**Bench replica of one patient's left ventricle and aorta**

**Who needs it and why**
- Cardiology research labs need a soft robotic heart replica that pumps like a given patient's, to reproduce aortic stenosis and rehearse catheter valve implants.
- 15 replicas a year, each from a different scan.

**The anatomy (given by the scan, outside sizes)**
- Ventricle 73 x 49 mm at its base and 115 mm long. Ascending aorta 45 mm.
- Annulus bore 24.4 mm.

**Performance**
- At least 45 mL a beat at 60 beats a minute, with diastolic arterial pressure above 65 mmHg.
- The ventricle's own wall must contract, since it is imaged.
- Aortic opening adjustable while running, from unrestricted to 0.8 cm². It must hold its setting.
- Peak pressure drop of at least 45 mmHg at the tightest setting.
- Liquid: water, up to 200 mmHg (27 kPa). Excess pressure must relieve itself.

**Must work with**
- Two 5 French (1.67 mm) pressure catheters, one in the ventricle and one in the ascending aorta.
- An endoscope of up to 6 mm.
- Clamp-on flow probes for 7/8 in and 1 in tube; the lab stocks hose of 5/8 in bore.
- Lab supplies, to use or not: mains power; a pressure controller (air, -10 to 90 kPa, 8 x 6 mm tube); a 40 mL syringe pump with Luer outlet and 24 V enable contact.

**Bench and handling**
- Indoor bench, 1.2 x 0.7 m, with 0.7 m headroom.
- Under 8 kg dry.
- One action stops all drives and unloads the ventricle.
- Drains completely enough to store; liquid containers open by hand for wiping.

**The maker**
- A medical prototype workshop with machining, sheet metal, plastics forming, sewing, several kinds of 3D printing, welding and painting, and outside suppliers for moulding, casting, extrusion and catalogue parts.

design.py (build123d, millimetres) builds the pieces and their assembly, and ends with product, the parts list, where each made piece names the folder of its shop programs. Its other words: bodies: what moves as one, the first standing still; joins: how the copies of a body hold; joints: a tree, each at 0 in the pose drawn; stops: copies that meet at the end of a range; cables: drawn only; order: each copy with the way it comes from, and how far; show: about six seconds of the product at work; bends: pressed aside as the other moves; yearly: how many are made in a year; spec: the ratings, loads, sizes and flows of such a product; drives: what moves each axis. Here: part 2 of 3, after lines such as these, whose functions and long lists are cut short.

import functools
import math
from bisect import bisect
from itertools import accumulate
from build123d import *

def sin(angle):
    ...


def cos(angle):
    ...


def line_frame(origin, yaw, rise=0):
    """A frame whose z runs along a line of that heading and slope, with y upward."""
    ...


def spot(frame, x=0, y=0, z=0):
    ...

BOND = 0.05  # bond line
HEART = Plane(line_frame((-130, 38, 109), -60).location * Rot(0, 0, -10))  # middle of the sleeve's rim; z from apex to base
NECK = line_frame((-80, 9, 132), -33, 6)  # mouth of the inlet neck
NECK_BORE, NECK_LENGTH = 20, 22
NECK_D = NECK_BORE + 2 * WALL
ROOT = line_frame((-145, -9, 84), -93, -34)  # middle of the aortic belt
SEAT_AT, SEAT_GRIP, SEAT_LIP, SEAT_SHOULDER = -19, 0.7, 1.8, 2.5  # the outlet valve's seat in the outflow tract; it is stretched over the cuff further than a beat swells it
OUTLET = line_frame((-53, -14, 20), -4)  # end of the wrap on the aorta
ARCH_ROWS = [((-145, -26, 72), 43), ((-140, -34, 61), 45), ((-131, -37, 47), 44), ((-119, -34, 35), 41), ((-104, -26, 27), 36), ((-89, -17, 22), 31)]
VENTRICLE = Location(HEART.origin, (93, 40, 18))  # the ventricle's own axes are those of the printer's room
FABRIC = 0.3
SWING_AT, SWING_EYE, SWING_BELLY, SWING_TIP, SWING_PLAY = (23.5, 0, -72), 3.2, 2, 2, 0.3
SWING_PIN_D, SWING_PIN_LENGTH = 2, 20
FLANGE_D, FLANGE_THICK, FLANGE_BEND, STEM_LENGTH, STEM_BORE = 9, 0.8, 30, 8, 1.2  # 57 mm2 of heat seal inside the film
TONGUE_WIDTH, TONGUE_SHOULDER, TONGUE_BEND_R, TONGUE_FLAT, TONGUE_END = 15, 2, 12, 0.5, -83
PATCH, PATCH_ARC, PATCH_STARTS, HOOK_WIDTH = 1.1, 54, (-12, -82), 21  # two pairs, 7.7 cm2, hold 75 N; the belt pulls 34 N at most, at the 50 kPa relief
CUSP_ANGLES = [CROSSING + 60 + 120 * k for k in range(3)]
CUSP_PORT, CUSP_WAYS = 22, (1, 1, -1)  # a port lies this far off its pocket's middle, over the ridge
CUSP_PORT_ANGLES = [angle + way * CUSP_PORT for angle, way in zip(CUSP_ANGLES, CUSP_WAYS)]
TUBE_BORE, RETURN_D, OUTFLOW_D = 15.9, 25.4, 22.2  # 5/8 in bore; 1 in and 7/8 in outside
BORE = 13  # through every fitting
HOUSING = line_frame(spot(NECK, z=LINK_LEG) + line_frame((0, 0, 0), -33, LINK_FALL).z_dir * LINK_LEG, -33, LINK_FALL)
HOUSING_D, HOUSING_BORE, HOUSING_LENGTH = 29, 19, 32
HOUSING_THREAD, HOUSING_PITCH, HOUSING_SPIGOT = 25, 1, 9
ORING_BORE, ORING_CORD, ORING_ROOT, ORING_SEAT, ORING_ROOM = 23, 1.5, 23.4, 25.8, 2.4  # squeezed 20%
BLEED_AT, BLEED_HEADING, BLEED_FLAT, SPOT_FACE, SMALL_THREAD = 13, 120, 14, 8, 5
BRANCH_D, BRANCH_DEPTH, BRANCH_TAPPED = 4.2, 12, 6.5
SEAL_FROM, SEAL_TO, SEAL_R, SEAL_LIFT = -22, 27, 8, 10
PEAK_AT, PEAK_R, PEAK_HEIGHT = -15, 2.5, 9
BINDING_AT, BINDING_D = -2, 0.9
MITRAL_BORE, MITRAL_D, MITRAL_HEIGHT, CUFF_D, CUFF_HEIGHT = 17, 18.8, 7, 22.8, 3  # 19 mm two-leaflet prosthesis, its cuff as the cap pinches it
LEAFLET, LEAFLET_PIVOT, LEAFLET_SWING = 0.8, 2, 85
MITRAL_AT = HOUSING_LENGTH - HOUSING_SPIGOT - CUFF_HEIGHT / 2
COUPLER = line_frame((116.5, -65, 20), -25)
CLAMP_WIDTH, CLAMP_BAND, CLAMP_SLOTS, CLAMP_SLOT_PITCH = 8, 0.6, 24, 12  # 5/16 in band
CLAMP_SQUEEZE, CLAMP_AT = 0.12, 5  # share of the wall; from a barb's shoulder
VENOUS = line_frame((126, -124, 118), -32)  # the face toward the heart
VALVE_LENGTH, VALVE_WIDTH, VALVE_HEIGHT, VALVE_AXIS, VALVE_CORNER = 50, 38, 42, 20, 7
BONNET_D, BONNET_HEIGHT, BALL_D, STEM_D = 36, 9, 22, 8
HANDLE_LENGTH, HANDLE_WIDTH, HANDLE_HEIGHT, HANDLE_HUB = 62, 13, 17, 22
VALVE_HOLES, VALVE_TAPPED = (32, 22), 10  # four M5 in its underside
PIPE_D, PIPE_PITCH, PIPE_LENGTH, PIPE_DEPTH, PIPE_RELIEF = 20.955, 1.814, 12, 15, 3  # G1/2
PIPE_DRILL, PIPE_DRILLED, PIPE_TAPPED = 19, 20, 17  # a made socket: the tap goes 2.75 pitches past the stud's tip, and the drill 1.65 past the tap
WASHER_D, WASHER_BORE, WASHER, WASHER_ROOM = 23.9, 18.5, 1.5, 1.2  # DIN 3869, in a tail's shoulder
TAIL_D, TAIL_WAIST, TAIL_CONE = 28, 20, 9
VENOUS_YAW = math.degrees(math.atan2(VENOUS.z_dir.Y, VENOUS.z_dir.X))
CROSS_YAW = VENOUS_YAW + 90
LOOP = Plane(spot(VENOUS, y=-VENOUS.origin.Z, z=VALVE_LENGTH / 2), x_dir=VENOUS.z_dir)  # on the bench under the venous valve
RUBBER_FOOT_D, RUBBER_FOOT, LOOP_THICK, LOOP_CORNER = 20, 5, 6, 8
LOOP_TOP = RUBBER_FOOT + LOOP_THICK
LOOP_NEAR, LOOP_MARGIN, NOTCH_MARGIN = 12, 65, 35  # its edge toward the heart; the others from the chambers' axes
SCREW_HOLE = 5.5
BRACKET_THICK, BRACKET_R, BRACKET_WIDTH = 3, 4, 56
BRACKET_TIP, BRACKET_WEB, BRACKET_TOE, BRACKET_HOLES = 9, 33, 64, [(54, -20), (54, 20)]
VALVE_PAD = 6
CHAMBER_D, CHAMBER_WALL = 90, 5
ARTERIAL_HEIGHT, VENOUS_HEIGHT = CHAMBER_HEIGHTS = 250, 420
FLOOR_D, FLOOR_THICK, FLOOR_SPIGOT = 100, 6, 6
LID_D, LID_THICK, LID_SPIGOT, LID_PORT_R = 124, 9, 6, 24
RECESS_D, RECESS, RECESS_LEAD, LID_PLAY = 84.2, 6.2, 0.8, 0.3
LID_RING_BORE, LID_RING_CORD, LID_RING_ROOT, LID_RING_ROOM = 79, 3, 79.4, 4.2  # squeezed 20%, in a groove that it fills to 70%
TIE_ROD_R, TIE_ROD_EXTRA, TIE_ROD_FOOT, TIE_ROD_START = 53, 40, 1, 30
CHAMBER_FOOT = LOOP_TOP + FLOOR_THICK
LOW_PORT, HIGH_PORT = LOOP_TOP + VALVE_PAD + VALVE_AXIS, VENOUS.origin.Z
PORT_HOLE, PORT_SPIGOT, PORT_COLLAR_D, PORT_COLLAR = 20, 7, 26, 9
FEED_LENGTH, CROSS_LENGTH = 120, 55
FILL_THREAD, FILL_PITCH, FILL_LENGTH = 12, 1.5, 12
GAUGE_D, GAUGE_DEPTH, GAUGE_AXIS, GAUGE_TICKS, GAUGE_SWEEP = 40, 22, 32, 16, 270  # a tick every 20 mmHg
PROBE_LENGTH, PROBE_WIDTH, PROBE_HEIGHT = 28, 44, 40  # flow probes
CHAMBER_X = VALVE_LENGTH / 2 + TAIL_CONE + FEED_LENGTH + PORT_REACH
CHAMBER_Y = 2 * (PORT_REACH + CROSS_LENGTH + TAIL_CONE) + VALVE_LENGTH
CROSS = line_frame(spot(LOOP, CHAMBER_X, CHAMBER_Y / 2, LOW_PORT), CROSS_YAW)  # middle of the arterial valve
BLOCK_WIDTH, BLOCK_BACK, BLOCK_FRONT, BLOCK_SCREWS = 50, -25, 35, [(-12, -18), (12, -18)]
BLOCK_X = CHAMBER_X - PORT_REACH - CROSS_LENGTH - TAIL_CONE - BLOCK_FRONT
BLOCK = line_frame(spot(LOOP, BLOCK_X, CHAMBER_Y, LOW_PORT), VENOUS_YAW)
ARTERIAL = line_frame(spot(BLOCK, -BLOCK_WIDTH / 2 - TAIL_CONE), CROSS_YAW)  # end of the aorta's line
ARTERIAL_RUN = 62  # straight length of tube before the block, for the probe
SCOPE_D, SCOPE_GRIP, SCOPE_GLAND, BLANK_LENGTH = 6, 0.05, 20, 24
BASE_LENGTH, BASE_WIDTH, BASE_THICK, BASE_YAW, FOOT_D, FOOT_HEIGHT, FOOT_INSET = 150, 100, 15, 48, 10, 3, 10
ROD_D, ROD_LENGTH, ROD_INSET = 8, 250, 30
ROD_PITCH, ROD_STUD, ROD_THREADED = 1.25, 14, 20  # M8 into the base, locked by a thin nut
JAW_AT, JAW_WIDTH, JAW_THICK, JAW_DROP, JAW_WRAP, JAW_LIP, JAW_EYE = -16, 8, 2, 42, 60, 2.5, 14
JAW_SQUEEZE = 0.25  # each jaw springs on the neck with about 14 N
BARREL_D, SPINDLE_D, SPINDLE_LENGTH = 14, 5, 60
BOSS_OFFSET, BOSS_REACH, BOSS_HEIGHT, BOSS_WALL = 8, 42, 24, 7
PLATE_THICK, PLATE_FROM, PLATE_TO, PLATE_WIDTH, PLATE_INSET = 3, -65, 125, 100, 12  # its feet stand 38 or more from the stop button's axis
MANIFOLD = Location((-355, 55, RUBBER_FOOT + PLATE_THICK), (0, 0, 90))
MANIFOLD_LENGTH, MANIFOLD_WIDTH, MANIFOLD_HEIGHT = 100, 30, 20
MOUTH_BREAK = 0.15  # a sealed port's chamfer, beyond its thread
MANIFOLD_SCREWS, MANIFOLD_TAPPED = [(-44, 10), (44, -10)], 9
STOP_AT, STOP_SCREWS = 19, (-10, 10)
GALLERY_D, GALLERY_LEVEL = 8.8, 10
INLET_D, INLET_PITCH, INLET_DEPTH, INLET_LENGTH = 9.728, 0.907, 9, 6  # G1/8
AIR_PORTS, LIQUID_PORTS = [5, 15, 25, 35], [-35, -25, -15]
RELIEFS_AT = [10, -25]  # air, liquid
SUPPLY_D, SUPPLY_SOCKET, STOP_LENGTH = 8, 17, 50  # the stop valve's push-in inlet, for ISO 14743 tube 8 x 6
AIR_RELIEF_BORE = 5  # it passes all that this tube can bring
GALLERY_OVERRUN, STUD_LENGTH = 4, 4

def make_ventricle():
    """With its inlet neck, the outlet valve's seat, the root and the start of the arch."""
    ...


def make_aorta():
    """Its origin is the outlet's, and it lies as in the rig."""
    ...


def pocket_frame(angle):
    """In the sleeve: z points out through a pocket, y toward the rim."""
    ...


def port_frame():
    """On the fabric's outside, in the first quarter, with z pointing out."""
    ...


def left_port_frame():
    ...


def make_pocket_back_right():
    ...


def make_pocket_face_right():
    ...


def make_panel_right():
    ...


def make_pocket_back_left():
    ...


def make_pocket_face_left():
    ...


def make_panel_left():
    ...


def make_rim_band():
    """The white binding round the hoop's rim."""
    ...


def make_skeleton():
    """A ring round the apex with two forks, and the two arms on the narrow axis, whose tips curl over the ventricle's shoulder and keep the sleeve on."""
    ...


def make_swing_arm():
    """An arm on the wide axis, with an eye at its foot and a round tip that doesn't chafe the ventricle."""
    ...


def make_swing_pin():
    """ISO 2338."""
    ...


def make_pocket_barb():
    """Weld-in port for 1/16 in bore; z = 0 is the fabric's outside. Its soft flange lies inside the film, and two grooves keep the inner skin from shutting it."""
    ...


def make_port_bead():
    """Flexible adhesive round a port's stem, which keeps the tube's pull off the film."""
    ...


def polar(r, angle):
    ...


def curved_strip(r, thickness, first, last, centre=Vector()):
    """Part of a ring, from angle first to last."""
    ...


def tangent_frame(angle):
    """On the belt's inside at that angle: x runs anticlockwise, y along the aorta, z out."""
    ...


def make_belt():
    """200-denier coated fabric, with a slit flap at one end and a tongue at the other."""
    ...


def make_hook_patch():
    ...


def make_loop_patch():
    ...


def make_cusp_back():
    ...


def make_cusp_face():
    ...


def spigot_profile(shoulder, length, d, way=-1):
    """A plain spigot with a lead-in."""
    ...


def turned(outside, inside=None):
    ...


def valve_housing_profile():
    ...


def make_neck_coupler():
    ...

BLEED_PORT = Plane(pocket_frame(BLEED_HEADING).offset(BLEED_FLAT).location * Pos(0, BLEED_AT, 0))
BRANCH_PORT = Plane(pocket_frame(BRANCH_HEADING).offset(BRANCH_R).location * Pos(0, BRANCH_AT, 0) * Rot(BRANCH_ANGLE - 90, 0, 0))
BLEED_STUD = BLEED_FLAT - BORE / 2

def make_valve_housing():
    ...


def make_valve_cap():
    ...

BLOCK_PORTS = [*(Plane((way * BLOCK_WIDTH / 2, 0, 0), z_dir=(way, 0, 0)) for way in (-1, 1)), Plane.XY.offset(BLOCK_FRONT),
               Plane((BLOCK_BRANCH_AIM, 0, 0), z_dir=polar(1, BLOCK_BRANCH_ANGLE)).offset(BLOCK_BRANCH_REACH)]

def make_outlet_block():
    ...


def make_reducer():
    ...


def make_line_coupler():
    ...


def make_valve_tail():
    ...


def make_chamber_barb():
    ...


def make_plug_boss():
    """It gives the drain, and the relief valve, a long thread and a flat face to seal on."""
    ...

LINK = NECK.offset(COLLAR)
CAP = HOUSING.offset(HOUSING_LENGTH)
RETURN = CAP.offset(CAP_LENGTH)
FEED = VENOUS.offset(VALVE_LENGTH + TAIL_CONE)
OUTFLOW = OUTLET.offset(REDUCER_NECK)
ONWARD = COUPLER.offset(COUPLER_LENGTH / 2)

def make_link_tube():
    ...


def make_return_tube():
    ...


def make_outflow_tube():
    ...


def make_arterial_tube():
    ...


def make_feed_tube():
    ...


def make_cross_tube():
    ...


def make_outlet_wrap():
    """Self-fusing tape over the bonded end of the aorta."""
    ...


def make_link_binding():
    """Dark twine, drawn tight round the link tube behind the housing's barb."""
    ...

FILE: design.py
def make_gland_seal():
    """White sealant, smoothed over the foot of the bleed valve and the tube's end, and drawn off to a peak."""
    binding = Pos(0, -SEAL_LIFT, BINDING_AT) * make_link_binding()
    with BuildPart() as seal:
        with BuildSketch(Plane.YZ):
            with BuildLine():
                ThreePointArc((0, SEAL_FROM), (SEAL_R, (SEAL_FROM + SEAL_TO) / 2), (0, SEAL_TO))
                Line((0, SEAL_FROM), (0, SEAL_TO))
            make_face()
        revolve()
        with Locations(Plane((0, 0, PEAK_AT), z_dir=(0, 1, 0))):
            Cone(PEAK_R, 0.6, PEAK_HEIGHT, align=(Align.CENTER, Align.CENTER, Align.MIN))
        add(Pos(0, -SEAL_LIFT) * turned([(RETURN_D / 2, 2 * SEAL_FROM), *valve_housing_profile()[0][-3:]]), mode=Mode.SUBTRACT)
        add(binding, mode=Mode.SUBTRACT)
        with Locations(Pos(0, -SEAL_LIFT) * BLEED_PORT.location):
            Cylinder(SPOT_FACE / 2, 12, mode=Mode.SUBTRACT)
    return seal.part


def worm_clamp(d, bore):
    """A slotted band drawn tight round a hose of d, with its worm on +y."""
    r = (d - CLAMP_SQUEEZE * (d - bore)) / 2
    with BuildPart() as clamp:
        Cylinder(r + CLAMP_BAND, CLAMP_WIDTH)
        with PolarLocations(r + CLAMP_BAND, CLAMP_SLOTS, 130, CLAMP_SLOTS * CLAMP_SLOT_PITCH):
            Box(2 * CLAMP_BAND + 0.4, 1.1, CLAMP_WIDTH - 2.6, rotation=(8, 0, 0), mode=Mode.SUBTRACT)
        worm = Plane((0, r + 3.8, 0), z_dir=(1, 0, 0))
        with Locations((0, r + 1.5, 0)):
            Box(11, 4.6, CLAMP_WIDTH + 1.5)
        with Locations(worm):
            Cylinder(3.5, 13)
        with BuildSketch(worm.offset(6.5)):
            RegularPolygon(3, 6, major_radius=False)
        extrude(amount=4)
        with Locations(worm.offset(10.5)):
            Box(1, 8, 3, mode=Mode.SUBTRACT)
        Cylinder(r, 2 * CLAMP_WIDTH, mode=Mode.SUBTRACT)
    return clamp.part


def make_neck_clamp():
    return worm_clamp(NECK_D, NECK_BORE)


def make_return_clamp():
    return worm_clamp(RETURN_D, TUBE_BORE)


def make_outflow_clamp():
    return worm_clamp(OUTFLOW_D, TUBE_BORE)


def make_cap_seal():
    with BuildPart() as ring:
        Torus((ORING_BORE + ORING_CORD) / 2, ORING_CORD / 2)
    return ring.part


def make_tail_washer():
    return turned([(WASHER_D / 2, 0), (WASHER_D / 2, WASHER)], [(WASHER_BORE / 2, 0), (WASHER_BORE / 2, WASHER)])


def make_mitral_ring():
    """Carbon ring with its cuff; the liquid passes toward -z."""
    r, half = MITRAL_BORE / 2, MITRAL_HEIGHT / 2
    with BuildPart() as ring:
        Cylinder(MITRAL_D / 2, MITRAL_HEIGHT)
        Cylinder(CUFF_D / 2, CUFF_HEIGHT)
        Hole(r)
        with GridLocations(2 * r - 0.6, 0, 2, 1):  # seats of the shut leaflets
            with Locations((0, 0, LEAFLET / 2)):
                Box(1, 3, 1, align=(Align.CENTER, Align.CENTER, Align.MIN))
        with GridLocations(0, 2 * r - 2.2, 1, 2):  # stops of the open ones
            with Locations((0, 0, -half)):
                Box(2 * (LEAFLET_PIVOT + ((half - 1) * cos(LEAFLET_SWING) - LEAFLET / 2) / sin(LEAFLET_SWING)), 3, 1, align=(Align.CENTER, Align.CENTER, Align.MIN))
        with GridLocations(2 * LEAFLET_PIVOT, 0, 2, 1):
            Cylinder(LEAFLET / 2 + 0.03, MITRAL_BORE + 0.8, rotation=(90, 0, 0), mode=Mode.SUBTRACT)
    return ring.part


def make_mitral_leaflet():
    with BuildPart() as leaflet:
        Cylinder(MITRAL_BORE / 2 - 0.06, LEAFLET)
        with Locations((0.16, 0, 0)):
            Box(MITRAL_BORE, MITRAL_BORE - 0.9, LEAFLET, align=(Align.MIN, Align.CENTER, Align.CENTER), mode=Mode.INTERSECT)
        with Locations((LEAFLET_PIVOT, 0, 0)):
            Cylinder(LEAFLET / 2 - 0.02, MITRAL_BORE + 0.6, rotation=(90, 0, 0))
    return leaflet.part


VALVE_TOP = VALVE_HEIGHT - VALVE_AXIS + BONNET_HEIGHT
STOP_PIN_D, STOP_PIN_R = 3, 15
VALVE_SCREWS = [(x * VALVE_HOLES[0] / 2, y * VALVE_HOLES[1] / 2) for x in (1, -1) for y in (1, -1)]
VALVE_MOUNTS = [Plane((x, y, -VALVE_AXIS), z_dir=(0, 0, -1)) for x, y in VALVE_SCREWS]


def make_valve_body():
    """Its origin is the ball's centre, with the flow along x."""
    with BuildPart() as body:
        with BuildSketch(Plane.XY.offset(-VALVE_AXIS)):
            RectangleRounded(VALVE_LENGTH, VALVE_WIDTH, VALVE_CORNER)
        extrude(amount=VALVE_HEIGHT)
        chamfer(body.edges().group_by(Axis.Z)[-1], 0.8)
        Cylinder(BONNET_D / 2, VALVE_TOP, align=(Align.CENTER, Align.CENTER, Align.MIN))
        stop = (HANDLE_WIDTH + STOP_PIN_D) / 2
        with Locations((math.sqrt(STOP_PIN_R**2 - stop**2), -stop, VALVE_TOP), (-stop, math.sqrt(STOP_PIN_R**2 - stop**2), VALVE_TOP)):
            Cylinder(STOP_PIN_D / 2, 8)
        Sphere(BALL_D / 2 + 0.05, mode=Mode.SUBTRACT)
        Cylinder(STEM_D / 2 + 0.05, VALVE_TOP, align=(Align.CENTER, Align.CENTER, Align.MIN), mode=Mode.SUBTRACT)
        Cylinder(BORE / 2, VALVE_LENGTH, rotation=(0, 90, 0), mode=Mode.SUBTRACT)
        with GridLocations(VALVE_LENGTH - PIPE_DEPTH, 0, 2, 1):
            Cylinder(PIPE_D / 2, PIPE_DEPTH, rotation=(0, 90, 0), mode=Mode.SUBTRACT)
        with Locations(*VALVE_MOUNTS):
            Hole(SMALL_THREAD / 2, VALVE_TAPPED)
    return body.part


def make_valve_ball():
    with BuildPart() as ball:
        with BuildSketch(Plane.XY.offset(VALVE_TOP + 0.3)):
            RectangleRounded(HANDLE_LENGTH, HANDLE_WIDTH, 3)
            Circle(HANDLE_HUB / 2)
        extrude(amount=HANDLE_HEIGHT)
        chamfer(ball.edges().group_by(Axis.Z)[-1], 1)
        Sphere(BALL_D / 2)
        Cylinder(STEM_D / 2, VALVE_TOP + 1, align=(Align.CENTER, Align.CENTER, Align.MIN))
        Cylinder(BORE / 2, BALL_D, rotation=(0, 90, 0), mode=Mode.SUBTRACT)
    return ball.part


GLAND_LENGTH, SENSOR_LENGTH, CATHETER_D = 23, 7, 1.67  # 5 French


def slim_fitting(stud, bore):
    """An M5 stud with a stem and a screw cap."""
    return turned([(SMALL_THREAD / 2, -stud), (SMALL_THREAD / 2, 0), (3.7, 0), (3.7, 2), (2.4, 4), (2.4, 14), (2.8, 14), (2.8, 20), (1.8, GLAND_LENGTH)], [(0.95, -stud), *bore])


def make_catheter_gland():
    return slim_fitting(STUD_LENGTH, [(0.95, GLAND_LENGTH)])


def make_bleed_valve():
    return slim_fitting(BLEED_STUD, [(0.95, 14), (0, 14), (0, GLAND_LENGTH)])


def make_pressure_sensor():
    """A catheter's steel tip, with the diaphragm in a side window; its lead enters at z = 0."""
    r = CATHETER_D / 2
    with BuildPart() as tip:
        add(turned([(r, 0), (r, SENSOR_LENGTH - 1), (r - 0.5, SENSOR_LENGTH)]))
        with Locations((0, r, SENSOR_LENGTH / 2)):
            Box(CATHETER_D, 0.6, 2.5, mode=Mode.SUBTRACT)
    return tip.part


def flow_probe(d):
    """Clamp-on ultrasonic probe with a hinged lid, round a tube of d along z."""
    with BuildPart() as probe:
        Box(PROBE_WIDTH, PROBE_HEIGHT, PROBE_LENGTH)
        fillet(probe.edges().filter_by(Axis.Z), 4)
        with Locations((0, d / 2 + 2, PROBE_LENGTH / 2), (0, d / 2 + 2, -PROBE_LENGTH / 2)):
            Box(PROBE_WIDTH, 0.6, 1.2, mode=Mode.SUBTRACT)
        with Locations((PROBE_WIDTH / 2, -8, 0)):
            Cylinder(3.5, 16, rotation=(0, 90, 0))
        Hole(d / 2 - 0.05)
    return probe.part


def make_outflow_probe():
    return flow_probe(OUTFLOW_D)


def make_return_probe():
    return flow_probe(RETURN_D)


PLUG_D, PLUG_LENGTH = 12, 36


def make_lead_plug():
    """A keyed round plug for the instruments; its lead enters at z = 0."""
    with BuildPart() as plug:
        add(turned([(2.5, 0), (4, 9), (PLUG_D / 2, 9), (PLUG_D / 2, 28), (4.5, 28), (4.5, PLUG_LENGTH)]))
        with Locations((0, 4.5, 32)):
            Box(1.5, 1.6, 8)
    return plug.part


# ---------------------------------------------------------------- chambers: z = 0 is the tube's lower end
ARTERIAL_HOLES = [(0, LOW_PORT), (90, LOW_PORT), (180, LOW_PORT)]  # heading, height over the bench
VENOUS_HOLES = [(180, HIGH_PORT), (90, LOW_PORT), (0, LOW_PORT)]
TIE_RODS = [polar(TIE_ROD_R, TIE_ROD_START + 120 * k) for k in range(3)]
LID_PORTS = [polar(LID_PORT_R, TIE_ROD_START + 60 + 120 * k) for k in range(3)]
CHAMBERS = [LOOP.location * Pos(CHAMBER_X, y, CHAMBER_FOOT) * Rot(0, 0, turn) for y, turn in ((CHAMBER_Y, 180), (0, 0))]  # arterial, venous


def wall_frames(holes):
    """On a chamber's outside, with z pointing out."""
    return [line_frame((0, 0, height - CHAMBER_FOOT), yaw).offset(CHAMBER_D / 2) for yaw, height in holes]


def chamber_wall(height, holes):
    """The recess at one end takes the floor's spigot, that at the other the lid's."""
    end = [(RECESS_D / 2 + RECESS_LEAD, 0), (RECESS_D / 2, RECESS_LEAD), (RECESS_D / 2, RECESS), (CHAMBER_D / 2 - CHAMBER_WALL, RECESS)]
    with BuildPart() as wall:
        add(turned([(CHAMBER_D / 2, 0), (CHAMBER_D / 2, height)], end + [(r, height - z) for r, z in end[::-1]]))
        with Locations(*wall_frames(holes)):
            Hole(PORT_HOLE / 2, 2 * CHAMBER_WALL)
    return wall.part


def make_arterial_chamber():
    return chamber_wall(ARTERIAL_HEIGHT, ARTERIAL_HOLES)


def make_venous_chamber():
    return chamber_wall(VENOUS_HEIGHT, VENOUS_HOLES)


def floor_profile():
    return [(FLOOR_D / 2, -FLOOR_THICK), (FLOOR_D / 2, 0), *spigot_profile(0, FLOOR_SPIGOT, RECESS_D - 2 * BOND, 1)]


def make_chamber_floor():
    return turned(floor_profile())


def lid_profile():
    lip = spigot_profile(-LID_RING_ROOM, LID_SPIGOT - LID_RING_ROOM, RECESS_D - LID_PLAY)
    return [*lip, (LID_RING_ROOT / 2, -LID_RING_ROOM), (LID_RING_ROOT / 2, 0), (LID_D / 2, 0), (LID_D / 2, LID_THICK)]


def make_chamber_lid():
    """Three thumb nuts free it, and a hand can wipe the chamber out."""
    with BuildPart() as lid:
        add(turned(lid_profile()))
        with Locations(*TIE_RODS):
            Hole(SCREW_HOLE / 2)
        with Locations(*LID_PORTS):
            Hole(FILL_THREAD / 2)
    return lid.part


def make_lid_seal():
    with BuildPart() as ring:
        Torus((LID_RING_BORE + LID_RING_CORD) / 2, LID_RING_CORD / 2)
    return ring.part


def make_fill_plug():
    """A thumb plug with a bonded seal under its head."""
    with BuildPart() as plug:
        add(turned([(FILL_THREAD / 2 - 1, -FILL_LENGTH), (FILL_THREAD / 2, 1 - FILL_LENGTH), (FILL_THREAD / 2, 0), (10, 0), (10, 8), (9, 9)]))
        with Locations((0, 0, 6)):
            with PolarLocations(10.6, 12):
                Cylinder(1.5, 8, mode=Mode.SUBTRACT)
    return plug.part


def port_fitting(upper, bore, valve=0):
    """An M12 fitting with a bonded seal under its hexagon; valve: the length of bore that its own valve shuts."""
    with BuildPart() as fitting:
        add(stud_fitting(upper, bore, FILL_THREAD, FILL_LENGTH, 17))
        if valve:
            Cylinder(bore / 2, valve, align=(Align.CENTER, Align.CENTER, Align.MIN))
    return fitting.part


SPILL_BARB, SPILL_BORE, WATER_RELIEF_BODY = 19, 7, 30


def spill_barb_profile(shoulder):
    """For 3/8 in hose."""
    return [(4.75, shoulder), (4.75, shoulder + 9), (5.4, shoulder + 9), (4.4, shoulder + SPILL_BARB - 3)]


def make_charge_valve():
    return port_fitting([(4.5, 3), (4.5, 14), (2.8, 14), (2.8, 20), (3.8, 20), (3.8, 21.5)], 4, 12)


def make_water_relief():
    return port_fitting([(8, 3), (8, WATER_RELIEF_BODY + 3), *spill_barb_profile(WATER_RELIEF_BODY + 3)], SPILL_BORE, 12)


def make_spill_barb():
    return port_fitting(spill_barb_profile(3), SPILL_BORE)


def make_breather():
    """Always open, by four holes under its dust cap."""
    with BuildPart() as breather:
        add(port_fitting([(6, 3), (6, 11)], SPILL_BORE))
        add(turned([(9, 11), (9, 13), (7, 15)]))
        with Locations((0, 0, 7.5)):
            with PolarLocations(0, 2, 0, 180):
                Cylinder(2, 14, rotation=(90, 0, 0), mode=Mode.SUBTRACT)
    return breather.part


def make_gauge():
    r, dial = GAUGE_D / 2, Plane((1 - GAUGE_DEPTH / 2, 0, GAUGE_AXIS), x_dir=(0, 0, 1), z_dir=(-1, 0, 0))
    with BuildPart() as gauge:
        add(port_fitting([(5, 3), (5, GAUGE_AXIS - r + 2)], 3))
        add(dial.location * turned([(r - 1, 1 - GAUGE_DEPTH), (r, 2 - GAUGE_DEPTH), (r, 1), (r - 1.5, 1), (r - 1.5, 0)]))
        with BuildSketch(dial):
            with PolarLocations(r - 4, GAUGE_TICKS, -GAUGE_SWEEP / 2, GAUGE_SWEEP, endpoint=True):
                Rectangle(3, 0.5)
        extrude(amount=-0.3, mode=Mode.SUBTRACT)
        with BuildSketch(dial):
            Circle(1.5)
            Rectangle(r - 6, 0.8, rotation=GAUGE_SWEEP / 2, align=(Align.MIN, Align.CENTER))
        extrude(amount=0.6)
    return gauge.part


def make_drain_coupling():
    return port_fitting([(8, 3), (8, 22), (7, 23)], 6, 8)


def make_scope_gland():
    return port_fitting([(6, 3), (6, 6), (8, 6), (8, SCOPE_GLAND - 3), (5.5, SCOPE_GLAND)], SCOPE_D - SCOPE_GRIP)


def make_blanking_pin():
    return turned([(SCOPE_D / 2 - 0.5, -BLANK_LENGTH), (SCOPE_D / 2, 0.5 - BLANK_LENGTH), (SCOPE_D / 2, 0), (5, 0), (5, 4)])


# ---------------------------------------------------------------- base of the far end
LOOP_RIGHT, LOOP_FRONT, LOOP_BACK = CHAMBER_X + LOOP_MARGIN, -LOOP_MARGIN, CHAMBER_Y + LOOP_MARGIN
NOTCH = (CHAMBER_X - LOOP_MARGIN, NOTCH_MARGIN, CHAMBER_Y - NOTCH_MARGIN)  # the aorta's line rises from the bench in it
LOOP_OUTLINE = [(LOOP_NEAR, LOOP_FRONT), (LOOP_NEAR, NOTCH[1]), (NOTCH[0], NOTCH[1]), (NOTCH[0], NOTCH[2]), (LOOP_NEAR, NOTCH[2]), (LOOP_NEAR, LOOP_BACK), (LOOP_RIGHT, LOOP_BACK), (LOOP_RIGHT, LOOP_FRONT)]
LOOP_FEET = [(x, y) for x in (LOOP_NEAR + 15, LOOP_RIGHT - 15) for y in (LOOP_FRONT + 15, LOOP_BACK - 15)] + [(LOOP_NEAR + 15, NOTCH[1] - 15), (LOOP_RIGHT - 15, CHAMBER_Y / 2), (NOTCH[0] + 15, CHAMBER_Y / 2)]
ROD_HOLES = [(CHAMBER_X + way * at.X, y + way * at.Y) for y, way in ((CHAMBER_Y, -1), (0, 1)) for at in TIE_RODS]
BLOCK_HOLES = [(BLOCK_X + z, CHAMBER_Y + x) for x, z in BLOCK_SCREWS]
LOOP_TAPPED = ROD_HOLES + BLOCK_HOLES + BRACKET_HOLES
LOOP_WELL_D, LOOP_RAIL = 70, 22  # windows under the chambers and between the valves, which leave rails this wide
LOOP_WELLS = [(CHAMBER_X, y) for y in (0, CHAMBER_Y)]
LOOP_WINDOWS = [(BRACKET_TOE + 16, LOOP_FRONT + LOOP_RAIL, NOTCH[0], NOTCH[1] - LOOP_RAIL), (BLOCK_X + BLOCK_FRONT + 10, NOTCH[2] + LOOP_RAIL, NOTCH[0], LOOP_BACK - LOOP_RAIL),
                *((NOTCH[0] + LOOP_RAIL, y, LOOP_RIGHT - LOOP_RAIL, y + 46) for y in (FLOOR_D / 2 + 10, CHAMBER_Y - FLOOR_D / 2 - 56))]
PAD_HOLES = [(CHAMBER_X + y, CHAMBER_Y / 2 + x) for x, y in VALVE_SCREWS]


def make_loop_base():
    """Chambers and valves are screwed to it, so that no barb or hose bears a hand's load."""
    with BuildPart() as base:
        with BuildSketch() as plan:
            Polygon(*LOOP_OUTLINE[::-1], align=None)
            fillet(plan.vertices(), LOOP_CORNER)
            with Locations(*LOOP_WELLS):
                Circle(LOOP_WELL_D / 2, mode=Mode.SUBTRACT)
            for left, front, right, back in LOOP_WINDOWS:
                with Locations((left, front)):
                    RectangleRounded(right - left, back - front, LOOP_CORNER, align=Align.MIN, mode=Mode.SUBTRACT)
        extrude(amount=LOOP_THICK)
        with Locations(*LOOP_TAPPED):
            Hole(SMALL_THREAD / 2)
        with Locations(*PAD_HOLES):
            Hole(SCREW_HOLE / 2)
    return base.part


def make_valve_pad():
    with BuildPart() as pad:
        with BuildSketch():
            RectangleRounded(VALVE_LENGTH, VALVE_WIDTH, VALVE_CORNER)
        extrude(amount=VALVE_PAD)
        with Locations(*VALVE_SCREWS):
            Hole(SCREW_HOLE / 2)
    return pad.part


BRACKET_HEIGHT = HIGH_PORT - VALVE_AXIS - LOOP_TOP


def make_valve_bracket():
    """A Z under the venous valve's far half."""
    t, web, top = BRACKET_THICK, BRACKET_WEB, BRACKET_HEIGHT
    with BuildPart() as bracket:
        with BuildSketch(Plane.XZ) as side:
            Polygon((web, 0), (BRACKET_TOE, 0), (BRACKET_TOE, t), (web + t, t), (web + t, top), (BRACKET_TIP, top), (BRACKET_TIP, top - t), (web, top - t), align=None)
            for r, corners in ((BRACKET_R, [(web + t, t), (web, top - t)]), (BRACKET_R + t, [(web, 0), (web + t, top)])):
                fillet([side.vertices().sort_by_distance(corner)[0] for corner in corners], r)
        extrude(amount=BRACKET_WIDTH / 2, both=True)
        with Locations(*BRACKET_HOLES, *VALVE_SCREWS[:2]):
            Hole(SCREW_HOLE / 2)
    return bracket.part


def make_rubber_foot():
    return turned([(RUBBER_FOOT_D / 2 - 1.6, -RUBBER_FOOT), (RUBBER_FOOT_D / 2, 0)])


def screw(length, head, socket):
    """M5, with head as the profile over its bearing face."""
    r, top = SMALL_THREAD / 2, head[-1][1]
    with BuildPart() as piece:
        add(turned([(r - 0.6, -length), (r, 0.6 - length), (r, 0), *head]))
        with BuildSketch(Plane.XY.offset(top)):
            RegularPolygon(socket / 2, 6, major_radius=False)
        extrude(amount=-top / 2, mode=Mode.SUBTRACT)
    return piece.part


BUTTON_HEAD = [(4.75, 0), (4.75, 0.4), (4.3, 1.1), (3.3, 2.1), (1.9, 2.75)]  # ISO 7380


def make_short_screw():
    return screw(10, BUTTON_HEAD, 3)


def make_pad_screw():
    return screw(20, BUTTON_HEAD, 3)


def make_block_screw():
    """ISO 4762."""
    return screw(55, [(4.25, 0), (4.25, 4.5), (3.85, 5)], 4)


def threaded_rod(length):
    r = SMALL_THREAD / 2
    return turned([(r - 0.6, -length), (r, 0.6 - length), (r, 0)])


def make_tie_rod():
    return threaded_rod(ARTERIAL_HEIGHT + TIE_ROD_EXTRA)


def make_long_tie_rod():
    return threaded_rod(VENOUS_HEIGHT + TIE_ROD_EXTRA)


def make_tie_nut():
    """ISO 4035 M5; it locks a tie rod in the base."""
    with BuildPart() as nut:
        add(hexagon(8, 2.5))
        Hole(SMALL_THREAD / 2)
    return nut.part


def make_thumb_nut():
    """DIN 466 M5."""
    return turned([(5, 0), (5, 6.5), (10, 6.5), (10, 11.5)], [(SMALL_THREAD / 2, 0), (SMALL_THREAD / 2, 11.5)])


# ---------------------------------------------------------------- stand
JAWS = Plane(NECK.offset(JAW_AT).location)  # x runs toward the rod, y up the jaws
SPINDLE = Plane(spot(JAWS, y=JAW_DROP), x_dir=JAWS.z_dir, z_dir=JAWS.x_dir)
LEVEL_NECK = Vector(NECK.z_dir.X, NECK.z_dir.Y).normalized()
BOSS = Plane(spot(SPINDLE, z=BOSS_REACH) - LEVEL_NECK * BOSS_OFFSET, x_dir=LEVEL_NECK)  # on the rod; y runs along the spindle
ROD_FOOT = Vector(BOSS.origin.X, BOSS.origin.Y, FOOT_HEIGHT + BASE_THICK)
BASE = Location(ROD_FOOT, (0, 0, BASE_YAW)) * Pos(BASE_LENGTH / 2 - ROD_INSET, 0, -BASE_THICK)
JAW_R = NECK_D / 2 - JAW_SQUEEZE


def make_stand_base():
    with BuildPart() as base:
        with BuildSketch():
            RectangleRounded(BASE_LENGTH, BASE_WIDTH, 2)
            with Locations((ROD_INSET - BASE_LENGTH / 2, 0)):
                Circle(ROD_D / 2, mode=Mode.SUBTRACT)
        extrude(amount=BASE_THICK)
    return base.part


def make_foot():
    return turned([(FOOT_D / 2, -FOOT_HEIGHT), (FOOT_D / 2, 0)])


def make_stand_rod():
    r = ROD_D / 2
    return turned([(r - 0.8, -ROD_STUD), (r, 0.8 - ROD_STUD), (r, ROD_LENGTH - 0.8), (r - 0.8, ROD_LENGTH)])


BOSS_LEFT, BOSS_RIGHT = -ROD_D / 2 - 3, BOSS_OFFSET + 6
BOSS_FRONT, BOSS_BACK = -ROD_D / 2 - 3, ROD_D / 2 + BOSS_WALL
ROD_PLAY = 0.1


def make_boss_head():
    with BuildPart() as boss:
        with BuildSketch():
            with Locations((BOSS_LEFT, BOSS_FRONT)):
                RectangleRounded(BOSS_RIGHT - BOSS_LEFT, BOSS_BACK - BOSS_FRONT, 3, align=Align.MIN)
            Circle((ROD_D + ROD_PLAY) / 2, mode=Mode.SUBTRACT)
        extrude(amount=BOSS_HEIGHT / 2, both=True)
        with Locations(Plane.ZX.offset(BOSS_BACK)):
            Hole(SMALL_THREAD / 2, BOSS_BACK)  # wing screw
        with Locations((BOSS_OFFSET, 0, 0)):
            Cylinder(SPINDLE_D / 2, 4 * BOSS_BACK, rotation=(90, 0, 0), mode=Mode.SUBTRACT)
    return boss.part


def make_jaw():
    """A black strip that hangs from the spindle and cups the neck; z runs along the neck."""
    with BuildPart() as jaw:
        with BuildSketch(Plane.YZ.offset(JAW_R)):
            Rectangle(JAW_DROP, JAW_WIDTH, align=(Align.MIN, Align.CENTER))
            with Locations((JAW_DROP, 0)):
                Circle(JAW_EYE / 2)
                Circle(SPINDLE_D / 2 + 0.25, mode=Mode.SUBTRACT)
        extrude(amount=JAW_THICK)
        extrude(curved_strip(JAW_R, JAW_THICK, -JAW_WRAP, 0), amount=JAW_WIDTH / 2, both=True)
        with Locations(pocket_frame(-JAW_WRAP).offset(JAW_R)):
            Box(JAW_LIP, JAW_WIDTH, JAW_THICK, align=(Align.MAX, Align.CENTER, Align.MIN))
    return jaw.part


def jaw_barrel_profile():
    r, hole = BARREL_D / 2, SPINDLE_D / 2 + 0.1
    return [(r - 0.5, -JAW_R), (r, -JAW_R + 0.5), (r, JAW_R - 0.5), (r - 0.5, JAW_R)], [(hole, -JAW_R), (hole, JAW_R)]


def make_jaw_barrel():
    return turned(*jaw_barrel_profile())


def hexagon(flats, height):
    """The chamfered hexagon of a bolt or nut."""
    r, edge = flats / 2, flats / 16
    with BuildPart() as head:
        with BuildSketch():
            RegularPolygon(r, 6, major_radius=False)
        extrude(amount=height)
        add(turned([(r - 0.1, 0), (r / cos(30) + 0.1, edge), (r / cos(30) + 0.1, height - edge), (r - 0.1, height)]), mode=Mode.INTERSECT)
    return head.part


def make_rod_nut():
    """ISO 4035 M8."""
    with BuildPart() as nut:
        add(hexagon(13, 4))
        Hole(ROD_D / 2)
    return nut.part


def make_spindle():
    """ISO 4017 M5, threaded to its head."""
    with BuildPart() as bolt:
        add(hexagon(8, 3.5))
        add(turned([(SPINDLE_D / 2 - 0.6, -SPINDLE_LENGTH), (SPINDLE_D / 2, 0.6 - SPINDLE_LENGTH), (SPINDLE_D / 2, 0)]))
    return bolt.part

def make_lock_nut():
    """ISO 4032 M5; it locks the spindle in the boss head."""
    with BuildPart() as nut:
        add(hexagon(8, 4.7))
        Hole(SPINDLE_D / 2)
    return nut.part


def wings(height):
    with BuildPart() as head:
        Cone(5, 4, 6.5, align=(Align.CENTER, Align.CENTER, Align.MIN))
        with BuildSketch(Plane.XZ):
            Polygon((-4, 2.3), (4, 2.3), (9.5, 6), (12.5, height - 1.5), (8.5, height), (3.5, 6.5), (-3.5, 6.5), (-8.5, height), (-12.5, height - 1.5), (-9.5, 6), align=None)
        extrude(amount=1, both=True)
    return head.part


def make_wing_nut():
    with BuildPart() as nut:
        add(wings(13))
        Hole(SPINDLE_D / 2)
    return nut.part


WING_SCREW_LENGTH = 10


def make_wing_screw():
    with BuildPart() as screw:
        add(wings(13))
        Cylinder(SMALL_THREAD / 2, WING_SCREW_LENGTH, align=(Align.CENTER, Align.CENTER, Align.MAX))
    return screw.part


# ---------------------------------------------------------------- manifold
def manifold_ports():
    """Frames of the tapped ports, z pointing out: outlets, inlets, and the relief valves' on top."""
    outlets = [line_frame((x, -MANIFOLD_WIDTH / 2, GALLERY_LEVEL), -90) for x in AIR_PORTS + LIQUID_PORTS]
    inlets = [line_frame((way * MANIFOLD_LENGTH / 2, 0, GALLERY_LEVEL), 90 - 90 * way) for way in (1, -1)]
    return outlets, inlets, [Plane((x, 0, MANIFOLD_HEIGHT)) for x in RELIEFS_AT]


GALLERY_DEPTHS = [MANIFOLD_LENGTH / 2 - min(AIR_PORTS) + GALLERY_OVERRUN, MANIFOLD_LENGTH / 2 + max(LIQUID_PORTS) + GALLERY_OVERRUN]


def make_manifold():
    """Two blind galleries: air from one end, liquid from the other. Both ends are faced for the fittings' seals."""
    outlets, inlets, (air_relief, liquid_relief) = manifold_ports()
    with BuildPart() as block:
        Box(MANIFOLD_LENGTH, MANIFOLD_WIDTH, MANIFOLD_HEIGHT, align=(Align.CENTER, Align.CENTER, Align.MIN))
        for inlet, depth in zip(inlets, GALLERY_DEPTHS):
            with Locations(inlet):
                Hole(GALLERY_D / 2, depth)
                CounterSinkHole(INLET_D / 2, INLET_D / 2 + MOUTH_BREAK, INLET_DEPTH, 90)
        with Locations(*outlets):
            Hole(SMALL_THREAD / 2, MANIFOLD_WIDTH / 2)
        with Locations(air_relief):
            CounterSinkHole(INLET_D / 2, INLET_D / 2 + MOUTH_BREAK, GALLERY_LEVEL, 90)
        with Locations(liquid_relief):
            Hole(SMALL_THREAD / 2, GALLERY_LEVEL)
        with Locations(*(Plane((x, y, 0), z_dir=(0, 0, -1)) for x, y in MANIFOLD_SCREWS)):
            Hole(SMALL_THREAD / 2, MANIFOLD_TAPPED + 2)
    return block.part


PLATE_HOLES = MANIFOLD_SCREWS + [(MANIFOLD_LENGTH / 2 + STOP_AT, y) for y in STOP_SCREWS]
PLATE_FEET = [(x, way * (PLATE_WIDTH / 2 - PLATE_INSET)) for x in (PLATE_FROM + PLATE_INSET, PLATE_TO - PLATE_INSET) for way in (1, -1)]
STOP_MOUNTS = [Plane((x, -GALLERY_LEVEL, STOP_AT), z_dir=(0, -1, 0)) for x in STOP_SCREWS]
STOP_LEAD = Plane((MANIFOLD_WIDTH / 2, 3, STOP_AT), z_dir=(1, 0, 0))


def make_manifold_plate():
    """It keeps the stop button upright when it is struck aslant."""
    with BuildPart() as plate:
        with BuildSketch():
            with Locations(((PLATE_FROM + PLATE_TO) / 2, 0)):
                RectangleRounded(PLATE_TO - PLATE_FROM, PLATE_WIDTH, LOOP_CORNER)
        extrude(amount=PLATE_THICK)
        with Locations(*PLATE_HOLES):
            Hole(SCREW_HOLE / 2)
    return plate.part


def stud_fitting(upper, bore, stud=SMALL_THREAD, length=STUD_LENGTH, flats=7):
    """A screw-in fitting with a captive seal under its hexagon."""
    with BuildPart() as fitting:
        add(turned([(stud / 2, -length), (stud / 2, 0), (3, 0), (3, 3), *upper]))
        with BuildSketch():
            RegularPolygon(flats / 2, 6, major_radius=False)
        extrude(amount=3)
        Hole(bore / 2)
    return fitting.part


def make_manifold_barb():
    return stud_fitting([(0.95, 3), (0.95, 5.5), (1.2, 5.5), (0.8, 8)], STEM_BORE)


def make_luer_inlet():
    return stud_fitting([(2.8, 3), (2.8, 11), (3.8, 11), (3.8, 12.5)], 4, INLET_D, INLET_LENGTH, 13)


def make_relief_valve():
    return stud_fitting([(6, 3), (6, 18), (5, 18), (5, 22)], AIR_RELIEF_BORE, INLET_D, INLET_LENGTH, 13)


def make_liquid_relief():
    return stud_fitting([(5, 3), (5, 18), (4, 18), (4, 22)], 1.5)


def make_stop_valve():
    """In the air line: struck, it latches, shuts the supply, vents the sleeve, and opens the contact that lets the syringe pump run."""
    collar = [(r, STOP_LENGTH - back) for r, back in ((7, 2.5), (5.6, 2.5), (5.6, 1.5), (6.8, 1.5), (6.8, 0))]
    with BuildPart() as valve:
        add(stud_fitting([(4.8, 3), (4.8, STOP_AT), (7, STOP_AT), *collar], 4, INLET_D, INLET_LENGTH, 13))
        with Locations((0, 0, STOP_AT)):
            Box(MANIFOLD_WIDTH, 2 * GALLERY_LEVEL, 26)
            with Locations(Plane.ZX.offset(GALLERY_LEVEL)):
                add(turned([(8, 0), (8, 10), (4, 10), (4, 14), (14, 14), (14, 18), (8, 22)]))
        with Locations(STOP_LEAD):
            Cylinder(3.5, 16)
        with Locations(*STOP_MOUNTS):
            Hole(SMALL_THREAD / 2, MANIFOLD_TAPPED)
        with Locations((0, 0, STOP_LENGTH)):
            Hole(SUPPLY_D / 2, SUPPLY_SOCKET)
        Hole(2)
    return valve.part


# ---------------------------------------------------------------- places
FLIP = Rot(0, 180, 0)
HALVES = [HEART.location, HEART.location * Rot(0, 0, 180)]
CUSPS = [ROOT.location * pocket_frame(a).location for a in CUSP_ANGLES]


def pocket_ports():
    """Frames of the seven barbs: the right-handed pockets, the left-handed ones, the aortic ones."""
    return [Plane(half * p.location) for p in (port_frame(), left_port_frame()) for half in HALVES] + [Plane(ROOT.location * tangent_frame(a).offset(FABRIC).location) for a in CUSP_PORT_ANGLES]


def placed(location, *frames):
    return [Plane(location * frame.location) for frame in frames]


MITRAL, OUTLET_VALVE = HOUSING.offset(MITRAL_AT).location * Rot(0, 0, 90), ROOT.offset(SEAT_AT).location * FLIP
LEAFLETS = [ring * Rot(0, 0, turn) for ring in (MITRAL, OUTLET_VALVE) for turn in (0, 180)]
SWING_PINS = [Plane(half * Plane(SWING_AT, z_dir=(0, 1, 0)).offset(-SWING_PIN_LENGTH / 2).location) for half in HALVES]
LINE_PORT, SCOPE_PORT, ONWARD_PORT, CATHETER_PORT = placed(BLOCK.location, *BLOCK_PORTS)
VALVES = [Plane(spot(VENOUS, z=VALVE_LENGTH / 2), x_dir=VENOUS.z_dir), Plane(CROSS.origin, x_dir=CROSS.z_dir)]
SOCKETS = [line_frame(valve.origin, yaw + turn).offset(VALVE_LENGTH / 2) for valve, yaw in zip(VALVES, (VENOUS_YAW, CROSS_YAW)) for turn in (180, 0)] + [LINE_PORT, ONWARD_PORT]
CROSS_TUBES = [socket.offset(TAIL_CONE) for socket in (*SOCKETS[2:4], BLOCK.offset(BLOCK_FRONT))]
ARTERIAL_PORTS, VENOUS_PORTS = (placed(chamber, *wall_frames(holes)) for chamber, holes in zip(CHAMBERS, (ARTERIAL_HOLES, VENOUS_HOLES)))
BARB_PORTS, BOSSES = [ARTERIAL_PORTS[0], VENOUS_PORTS[0], VENOUS_PORTS[1], ARTERIAL_PORTS[1]], [VENOUS_PORTS[2], ARTERIAL_PORTS[2]]
DRAIN, RELIEF = (boss.offset(PORT_COLLAR) for boss in BOSSES)
LIDS = [chamber * Pos(0, 0, height) for chamber, height in zip(CHAMBERS, CHAMBER_HEIGHTS)]
(GAUGE, SPILL), FILLS, (CHARGE, VENT) = ([Plane(lid * Pos(at.X, at.Y, LID_THICK)) for lid in LIDS] for at in LID_PORTS)
ROD_TOPS = [LOOP.location * Pos(x, y, TIE_ROD_FOOT + CHAMBER_HEIGHTS[k // 3] + TIE_ROD_EXTRA) for k, (x, y) in enumerate(ROD_HOLES)]
BLEED, *GLANDS = *placed(HOUSING.location, BLEED_PORT, BRANCH_PORT), CATHETER_PORT
PROBES = [Plane(ARTERIAL.offset(PROBE_LENGTH / 2 + 2 - ARTERIAL_RUN).location * FLIP), Plane(FEED.offset(FEED_LENGTH / 2).location * FLIP)]
OUTFLOW_CLAMPS = [OUTFLOW.offset(16).location * Rot(0, 0, 155), ARTERIAL.offset(-CLAMP_AT).location, *(tube.offset(z).location for tube in CROSS_TUBES for z in (CLAMP_AT, CROSS_LENGTH - CLAMP_AT))]
SENSORS = [Plane(HEART.offset(-30).location * FLIP), Plane(ARCH_ROWS[2][0], z_dir=Vector(ARCH_ROWS[1][0]) - ARCH_ROWS[3][0])]
PLUGS = [line_frame(spot(LOOP, x, y, PLUG_D / 2), CROSS_YAW + turn) for x, y, turn in ((85, -105, 180), (100, 395, 0), (118, 145, 180), (130, -115, 180))] + [line_frame((-440, 170, PLUG_D / 2), 110)]
OUTLETS, INLETS, TOP_PORTS = (placed(MANIFOLD, *ports) for ports in manifold_ports())
PLATE = MANIFOLD * Pos(0, 0, -PLATE_THICK)
SHORT_SCREWS = [*(LOOP.location * Pos(x, y, LOOP_TOP + BRACKET_HEIGHT - BRACKET_THICK) * FLIP for x, y in VALVE_SCREWS[:2]),
                *(LOOP.location * Pos(x, y, LOOP_TOP + BRACKET_THICK) for x, y in BRACKET_HOLES), *(PLATE * Pos(x, y) * FLIP for x, y in PLATE_HOLES)]
RUBBER_FEET = [*(LOOP.location * Pos(x, y, RUBBER_FOOT) for x, y in LOOP_FEET), *(PLATE * Pos(x, y) for x, y in PLATE_FEET)]

if __name__ == "__main__":
    pocket_barb, gland, return_clamp, outflow_clamp, jaw = make_pocket_barb(), make_catheter_gland(), make_return_clamp(), make_outflow_clamp(), make_jaw()
    assembly = Compound(children=[
        VENTRICLE * make_ventricle(),  # Ventricle-1
        Pos(OUTLET.origin) * make_aorta(),  # Aorta-1
        HEART.location * make_skeleton(),  # Skeleton-1
        *[half * make_swing_arm() for half in HALVES],  # Swing arm
        *[place.location * make_swing_pin() for place in SWING_PINS],  # Swing pin
        *[half * make_panel_right() for half in HALVES],  # Panel right
        *[half * make_panel_left() for half in HALVES],  # Panel left
        HEART.location * make_rim_band(),  # Rim band-1
        *[half * make_pocket_back_right() for half in HALVES],  # Pocket back right
        *[half * make_pocket_back_left() for half in HALVES],  # Pocket back left
        *[half * make_pocket_face_right() for half in HALVES],  # Pocket face right
        *[half * make_pocket_face_left() for half in HALVES],  # Pocket face left
        ROOT.location * make_belt(),  # Belt-1
        *[ROOT.location * Pos(0, 0, -HOOK_WIDTH / 2) * Rot(0, 0, start) * make_hook_patch() for start in PATCH_STARTS],  # Hook patch
        *[ROOT.location * Pos(0, 0, -TONGUE_WIDTH / 2) * Rot(0, 0, start) * make_loop_patch() for start in PATCH_STARTS],  # Loop patch
        *[place * Rot(0, 0, 90 - 90 * way) * make_cusp_back() for place, way in zip(CUSPS, CUSP_WAYS)],  # Cusp back
        *[place * make_cusp_face() for place in CUSPS],  # Cusp face
        *[port.location * pocket_barb for port in pocket_ports()],  # Pocket barb
        *[port.location * make_port_bead() for port in pocket_ports()],  # Port bead
        NECK.location * make_neck_coupler(),  # Neck coupler-1
        NECK.offset(-CLAMP_WIDTH / 2 - 1.5).location * Rot(0, 0, -140) * make_neck_clamp(),  # Neck clamp-1
        LINK.location * make_link_tube(),  # Link tube-1
        HOUSING.location * make_valve_housing(),  # Valve housing-1
        MITRAL * make_mitral_ring(),  # Mitral ring-1
        *[place * make_mitral_leaflet() for place in LEAFLETS[:2]],  # Mitral leaflet
        BLOCK.location * make_outlet_block(),  # Outlet block-1
        OUTLET_VALVE * make_mitral_ring(),  # Outlet ring-1
        *[place * make_mitral_leaflet() for place in LEAFLETS[2:]],  # Outlet leaflet
        SCOPE_PORT.location * make_scope_gland(),  # Scope gland-1
        SCOPE_PORT.offset(SCOPE_GLAND).location * make_blanking_pin(),  # Blanking pin-1
        CAP.location * make_valve_cap(),  # Valve cap-1
        CAP.offset(-ORING_ROOM / 2).location * make_cap_seal(),  # Cap seal-1
        BLEED.location * make_bleed_valve(),  # Bleed valve-1
        HOUSING.offset(BINDING_AT).location * make_link_binding(),  # Link binding-1
        *[place.location * gland for place in GLANDS],  # Catheter gland
        HOUSING.location * Pos(0, SEAL_LIFT) * make_gland_seal(),  # Gland seal-1
        RETURN.location * make_return_tube(),  # Return tube-1
        RETURN.offset(19).location * Rot(0, 0, 180) * return_clamp,  # Return clamp-1
        VENOUS.offset(-TAIL_CONE - CLAMP_AT).location * Rot(0, 0, -10) * return_clamp,  # Return clamp-2
        FEED.offset(CLAMP_AT).location * return_clamp,  # Return clamp-3
        FEED.offset(FEED_LENGTH - CLAMP_AT).location * return_clamp,  # Return clamp-4
        *[socket.location * make_valve_tail() for socket in SOCKETS],  # Valve tail
        *[socket.location * make_tail_washer() for socket in SOCKETS],  # Tail washer
        *[place.location * make_valve_body() for place in VALVES],  # Valve body
        *[place.location * make_valve_ball() for place in VALVES],  # Valve ball
        FEED.location * make_feed_tube(),  # Feed tube-1
        OUTLET.location * make_reducer(),  # Reducer-1
        OUTLET.location * make_outlet_wrap(),  # Outlet wrap-1
        OUTFLOW.location * make_outflow_tube(),  # Outflow tube-1
        *[place * outflow_clamp for place in OUTFLOW_CLAMPS],  # Outflow clamp
        *[place.location * make_cross_tube() for place in CROSS_TUBES],  # Cross tube
        COUPLER.location * make_line_coupler(),  # Line coupler-1
        ONWARD.location * make_arterial_tube(),  # Arterial tube-1
        PROBES[0].location * make_outflow_probe(),  # Outflow probe-1
        PROBES[1].location * make_return_probe(),  # Return probe-1
        CHAMBERS[0] * make_arterial_chamber(),  # Arterial chamber-1
        CHAMBERS[1] * make_venous_chamber(),  # Venous chamber-1
        *[place * make_chamber_floor() for place in CHAMBERS],  # Chamber floor
        *[lid * make_chamber_lid() for lid in LIDS],  # Chamber lid
        *[lid * Pos(0, 0, -LID_RING_ROOM / 2) * make_lid_seal() for lid in LIDS],  # Lid seal
        *[port.location * make_chamber_barb() for port in BARB_PORTS],  # Chamber barb
        *[port.location * make_plug_boss() for port in BOSSES],  # Plug boss
        DRAIN.location * make_drain_coupling(),  # Drain coupling-1
        *[port.location * make_fill_plug() for port in FILLS],  # Fill plug
        CHARGE.location * make_charge_valve(),  # Charge valve-1
        GAUGE.location * Rot(0, 0, -90) * make_gauge(),  # Gauge-1
        VENT.location * make_breather(),  # Breather-1
        RELIEF.location * make_water_relief(),  # Water relief-1
        SPILL.location * make_spill_barb(),  # Spill barb-1
        LOOP.offset(RUBBER_FOOT).location * make_loop_base(),  # Loop base-1
        LOOP.offset(LOOP_TOP).location * make_valve_bracket(),  # Valve bracket-1
        VALVES[1].offset(-VALVE_AXIS - VALVE_PAD).location * make_valve_pad(),  # Valve pad-1
        *[place * make_short_screw() for place in SHORT_SCREWS],  # Short screw
        *[LOOP.location * Pos(x, y, RUBBER_FOOT) * FLIP * make_pad_screw() for x, y in PAD_HOLES],  # Pad screw
        *[LOOP.location * Pos(x, y, LOOP_TOP + BLOCK_WIDTH) * make_block_screw() for x, y in BLOCK_HOLES],  # Block screw
        *[place * make_tie_rod() for place in ROD_TOPS[:3]],  # Tie rod
        *[place * make_long_tie_rod() for place in ROD_TOPS[3:]],  # Long tie rod
        *[LOOP.location * Pos(x, y, RUBBER_FOOT) * FLIP * make_tie_nut() for x, y in ROD_HOLES],  # Tie nut
        *[lid * Pos(at.X, at.Y, LID_THICK) * make_thumb_nut() for lid in LIDS for at in TIE_RODS],  # Thumb nut
        *[place * make_rubber_foot() for place in RUBBER_FEET],  # Rubber foot
        *[place.location * make_lead_plug() for place in PLUGS],  # Lead plug
        *[place.location * make_pressure_sensor() for place in SENSORS],  # Pressure sensor
        BASE * make_stand_base(),  # Stand base-1
        *[BASE * place * make_foot() for place in GridLocations(BASE_LENGTH - 2 * FOOT_INSET, BASE_WIDTH - 2 * FOOT_INSET, 2, 2)],  # Foot
        Pos(ROD_FOOT) * make_stand_rod(),  # Stand rod-1
        Pos(ROD_FOOT) * make_rod_nut(),  # Rod nut-1
        BOSS.location * make_boss_head(),  # Boss head-1
        BOSS.location * Plane.ZX.offset(ROD_D / 2 + WING_SCREW_LENGTH).location * make_wing_screw(),  # Wing screw-1
        SPINDLE.offset(-JAW_R - JAW_THICK).location * FLIP * make_spindle(),  # Spindle-1
        SPINDLE.offset(BOSS_REACH + BOSS_FRONT).location * FLIP * make_lock_nut(),  # Lock nut-1
        JAWS.location * jaw,  # Jaw-1
        JAWS.location * FLIP * jaw,  # Jaw-2
        SPINDLE.location * make_jaw_barrel(),  # Jaw barrel-1
        SPINDLE.offset(JAW_R + JAW_THICK).location * Rot(0, 0, 70) * make_wing_nut(),  # Wing nut-1
        PLATE * make_manifold_plate(),  # Manifold plate-1
        MANIFOLD * make_manifold(),  # Manifold-1
        *[port.location * make_manifold_barb() for port in OUTLETS],  # Manifold barb
        INLETS[0].location * make_stop_valve(),  # Stop valve-1
        INLETS[1].location * make_luer_inlet(),  # Luer inlet-1
        TOP_PORTS[0].location * make_relief_valve(),  # Relief valve-1
        TOP_PORTS[1].location * make_liquid_relief(),  # Liquid relief-1
    ])


def made(folder, material, finish, **more):
    return {"folder": folder, "material": material, "finish": finish, **more}


def bought(name, material, finish, grams, **more):
    return {"bought": name, "material": material, "finish": finish, "grams": grams, **more}


def thread(male, d, pitch, start, end):
    return {"male": male, "d": d, "pitch": pitch, "from": list(start), "to": list(end)}


def along_z(male, d, pitch, start, end):
    return thread(male, d, pitch, (0, 0, start), (0, 0, end))


def tapped(frame, depth, d=SMALL_THREAD, pitch=0.8):
    return thread(False, d, pitch, frame.origin, spot(frame, z=-depth))


def copies(piece, count):
    return [f"{piece}-{k + 1}" for k in range(count)]


FROSTED, MILKY, BLUE, SKIN = "#c9cace translucent plastic", "#e6e4da translucent plastic", "#3d6a8e fabric", "#dfe6ee plastic"
HOSE = "TPE"
WHITE, BLACK, STEEL = "#ece8dc plastic", "black plastic", "stainless steel"
M5_STUD, INLET_STUD = [along_z(True, SMALL_THREAD, 0.8, 0, -STUD_LENGTH)], [along_z(True, INLET_D, INLET_PITCH, 0, -INLET_LENGTH)]
FILL_STUD = [along_z(True, FILL_THREAD, FILL_PITCH, 0, -FILL_LENGTH)]
CAP_SOCKET = along_z(False, HOUSING_THREAD, HOUSING_PITCH, HOUSING_LENGTH - ORING_ROOM, HOUSING_LENGTH - HOUSING_SPIGOT)
BLOCK_THREADS = [*(tapped(port, PIPE_TAPPED, PIPE_D, PIPE_PITCH) for port in BLOCK_PORTS[::2]), tapped(BLOCK_PORTS[1], FILL_LENGTH + 3, FILL_THREAD, FILL_PITCH), tapped(BLOCK_PORTS[3], BRANCH_TAPPED)]
BALL_VALVE, MITRAL_VALVE = "ball valve G1/2, 13 mm bore, 10 bar, T-handle", "two-leaflet mechanical heart valve, 19 mm"
SCOPE_SEAL = "sealing gland M12x1.5 for 3 to 6.5 mm, with bonded seal and blanking pin"
ELASTIC_RESIN, TOUGH_RESIN, POCKET_FILM = "elastic print resin, 50 Shore A", "tough print resin, 50 MPa, 25% at break", "polyether TPU film, 80 Shore A"

pieces = {
    "Ventricle": made("ventricle", "resin", FROSTED, grade=ELASTIC_RESIN, flexible=True),
    "Aorta": made("aorta", "rubber", FROSTED, grade=ELASTIC_RESIN),  # printed; at 50 Shore A the cured resin is a rubber, and soft at any thickness
    "Skeleton": made("skeleton", "resin", "#dcd8d0 plastic", grade=TOUGH_RESIN),
    "Swing arm": made("swing_arm", "resin", "#dcd8d0 plastic", grade=TOUGH_RESIN),
    "Swing pin": {"bought": f"ISO2338 {SWING_PIN_D}x{SWING_PIN_LENGTH}"},
    "Panel right": made("panel_right", "fabric", BLUE),
    "Panel left": made("panel_left", "fabric", BLUE),
    "Rim band": made("rim_band", "fabric", "white fabric"),
    "Pocket back right": made("pocket_back_right", "PVC", SKIN, grade=POCKET_FILM, flexible=True),
    "Pocket back left": made("pocket_back_left", "PVC", SKIN, grade=POCKET_FILM, flexible=True),
    "Pocket face right": made("pocket_face_right", "PVC", SKIN, grade=POCKET_FILM, flexible=True),
    "Pocket face left": made("pocket_face_left", "PVC", SKIN, grade=POCKET_FILM, flexible=True),
    "Belt": made("belt", "fabric", BLUE),
    "Hook patch": bought("hook tape 21 x 25", "fabric", "black fabric", 0.2),
    "Loop patch": bought("loop tape 15 x 26", "fabric", "black fabric", 0.1),
    "Cusp back": made("cusp_back", "PVC", SKIN, grade=POCKET_FILM, flexible=True),
    "Cusp face": made("cusp_face", "PVC", SKIN, grade=POCKET_FILM, flexible=True),
    "Pocket barb": bought("weld-in flange port for 1/16 in tube, of the film's plastic", "PVC", "white plastic", 0.1, grade="polyether TPU"),
    "Port bead": bought("flexible polyurethane adhesive", "rubber", "#e6e4da translucent plastic", 0.02),
    "Neck coupler": made("neck_coupler", "acetal (POM)", WHITE),
    "Valve housing": made("valve_housing", "PVC", WHITE, threads=[CAP_SOCKET, tapped(BLEED_PORT, BLEED_STUD), tapped(BRANCH_PORT, BRANCH_TAPPED)]),
    "Outlet block": made("outlet_block", "PVC", "grey plastic", threads=BLOCK_THREADS),
    "Valve cap": made("valve_cap", "PVC", WHITE, threads=[along_z(True, HOUSING_THREAD, HOUSING_PITCH, -ORING_ROOM, -HOUSING_SPIGOT)]),
    "Cap seal": {"bought": "ORING 23x1.5"},
    "Mitral ring": bought(MITRAL_VALVE, "carbon", "dark grey plastic", 1.3),
    "Mitral leaflet": bought(MITRAL_VALVE, "carbon", BLACK, 0.2),
    "Outlet ring": bought(MITRAL_VALVE, "carbon", "dark grey plastic", 1.3),
    "Outlet leaflet": bought(MITRAL_VALVE, "carbon", BLACK, 0.2),
    "Scope gland": bought(SCOPE_SEAL, "PA6", "grey plastic", 4, threads=FILL_STUD),
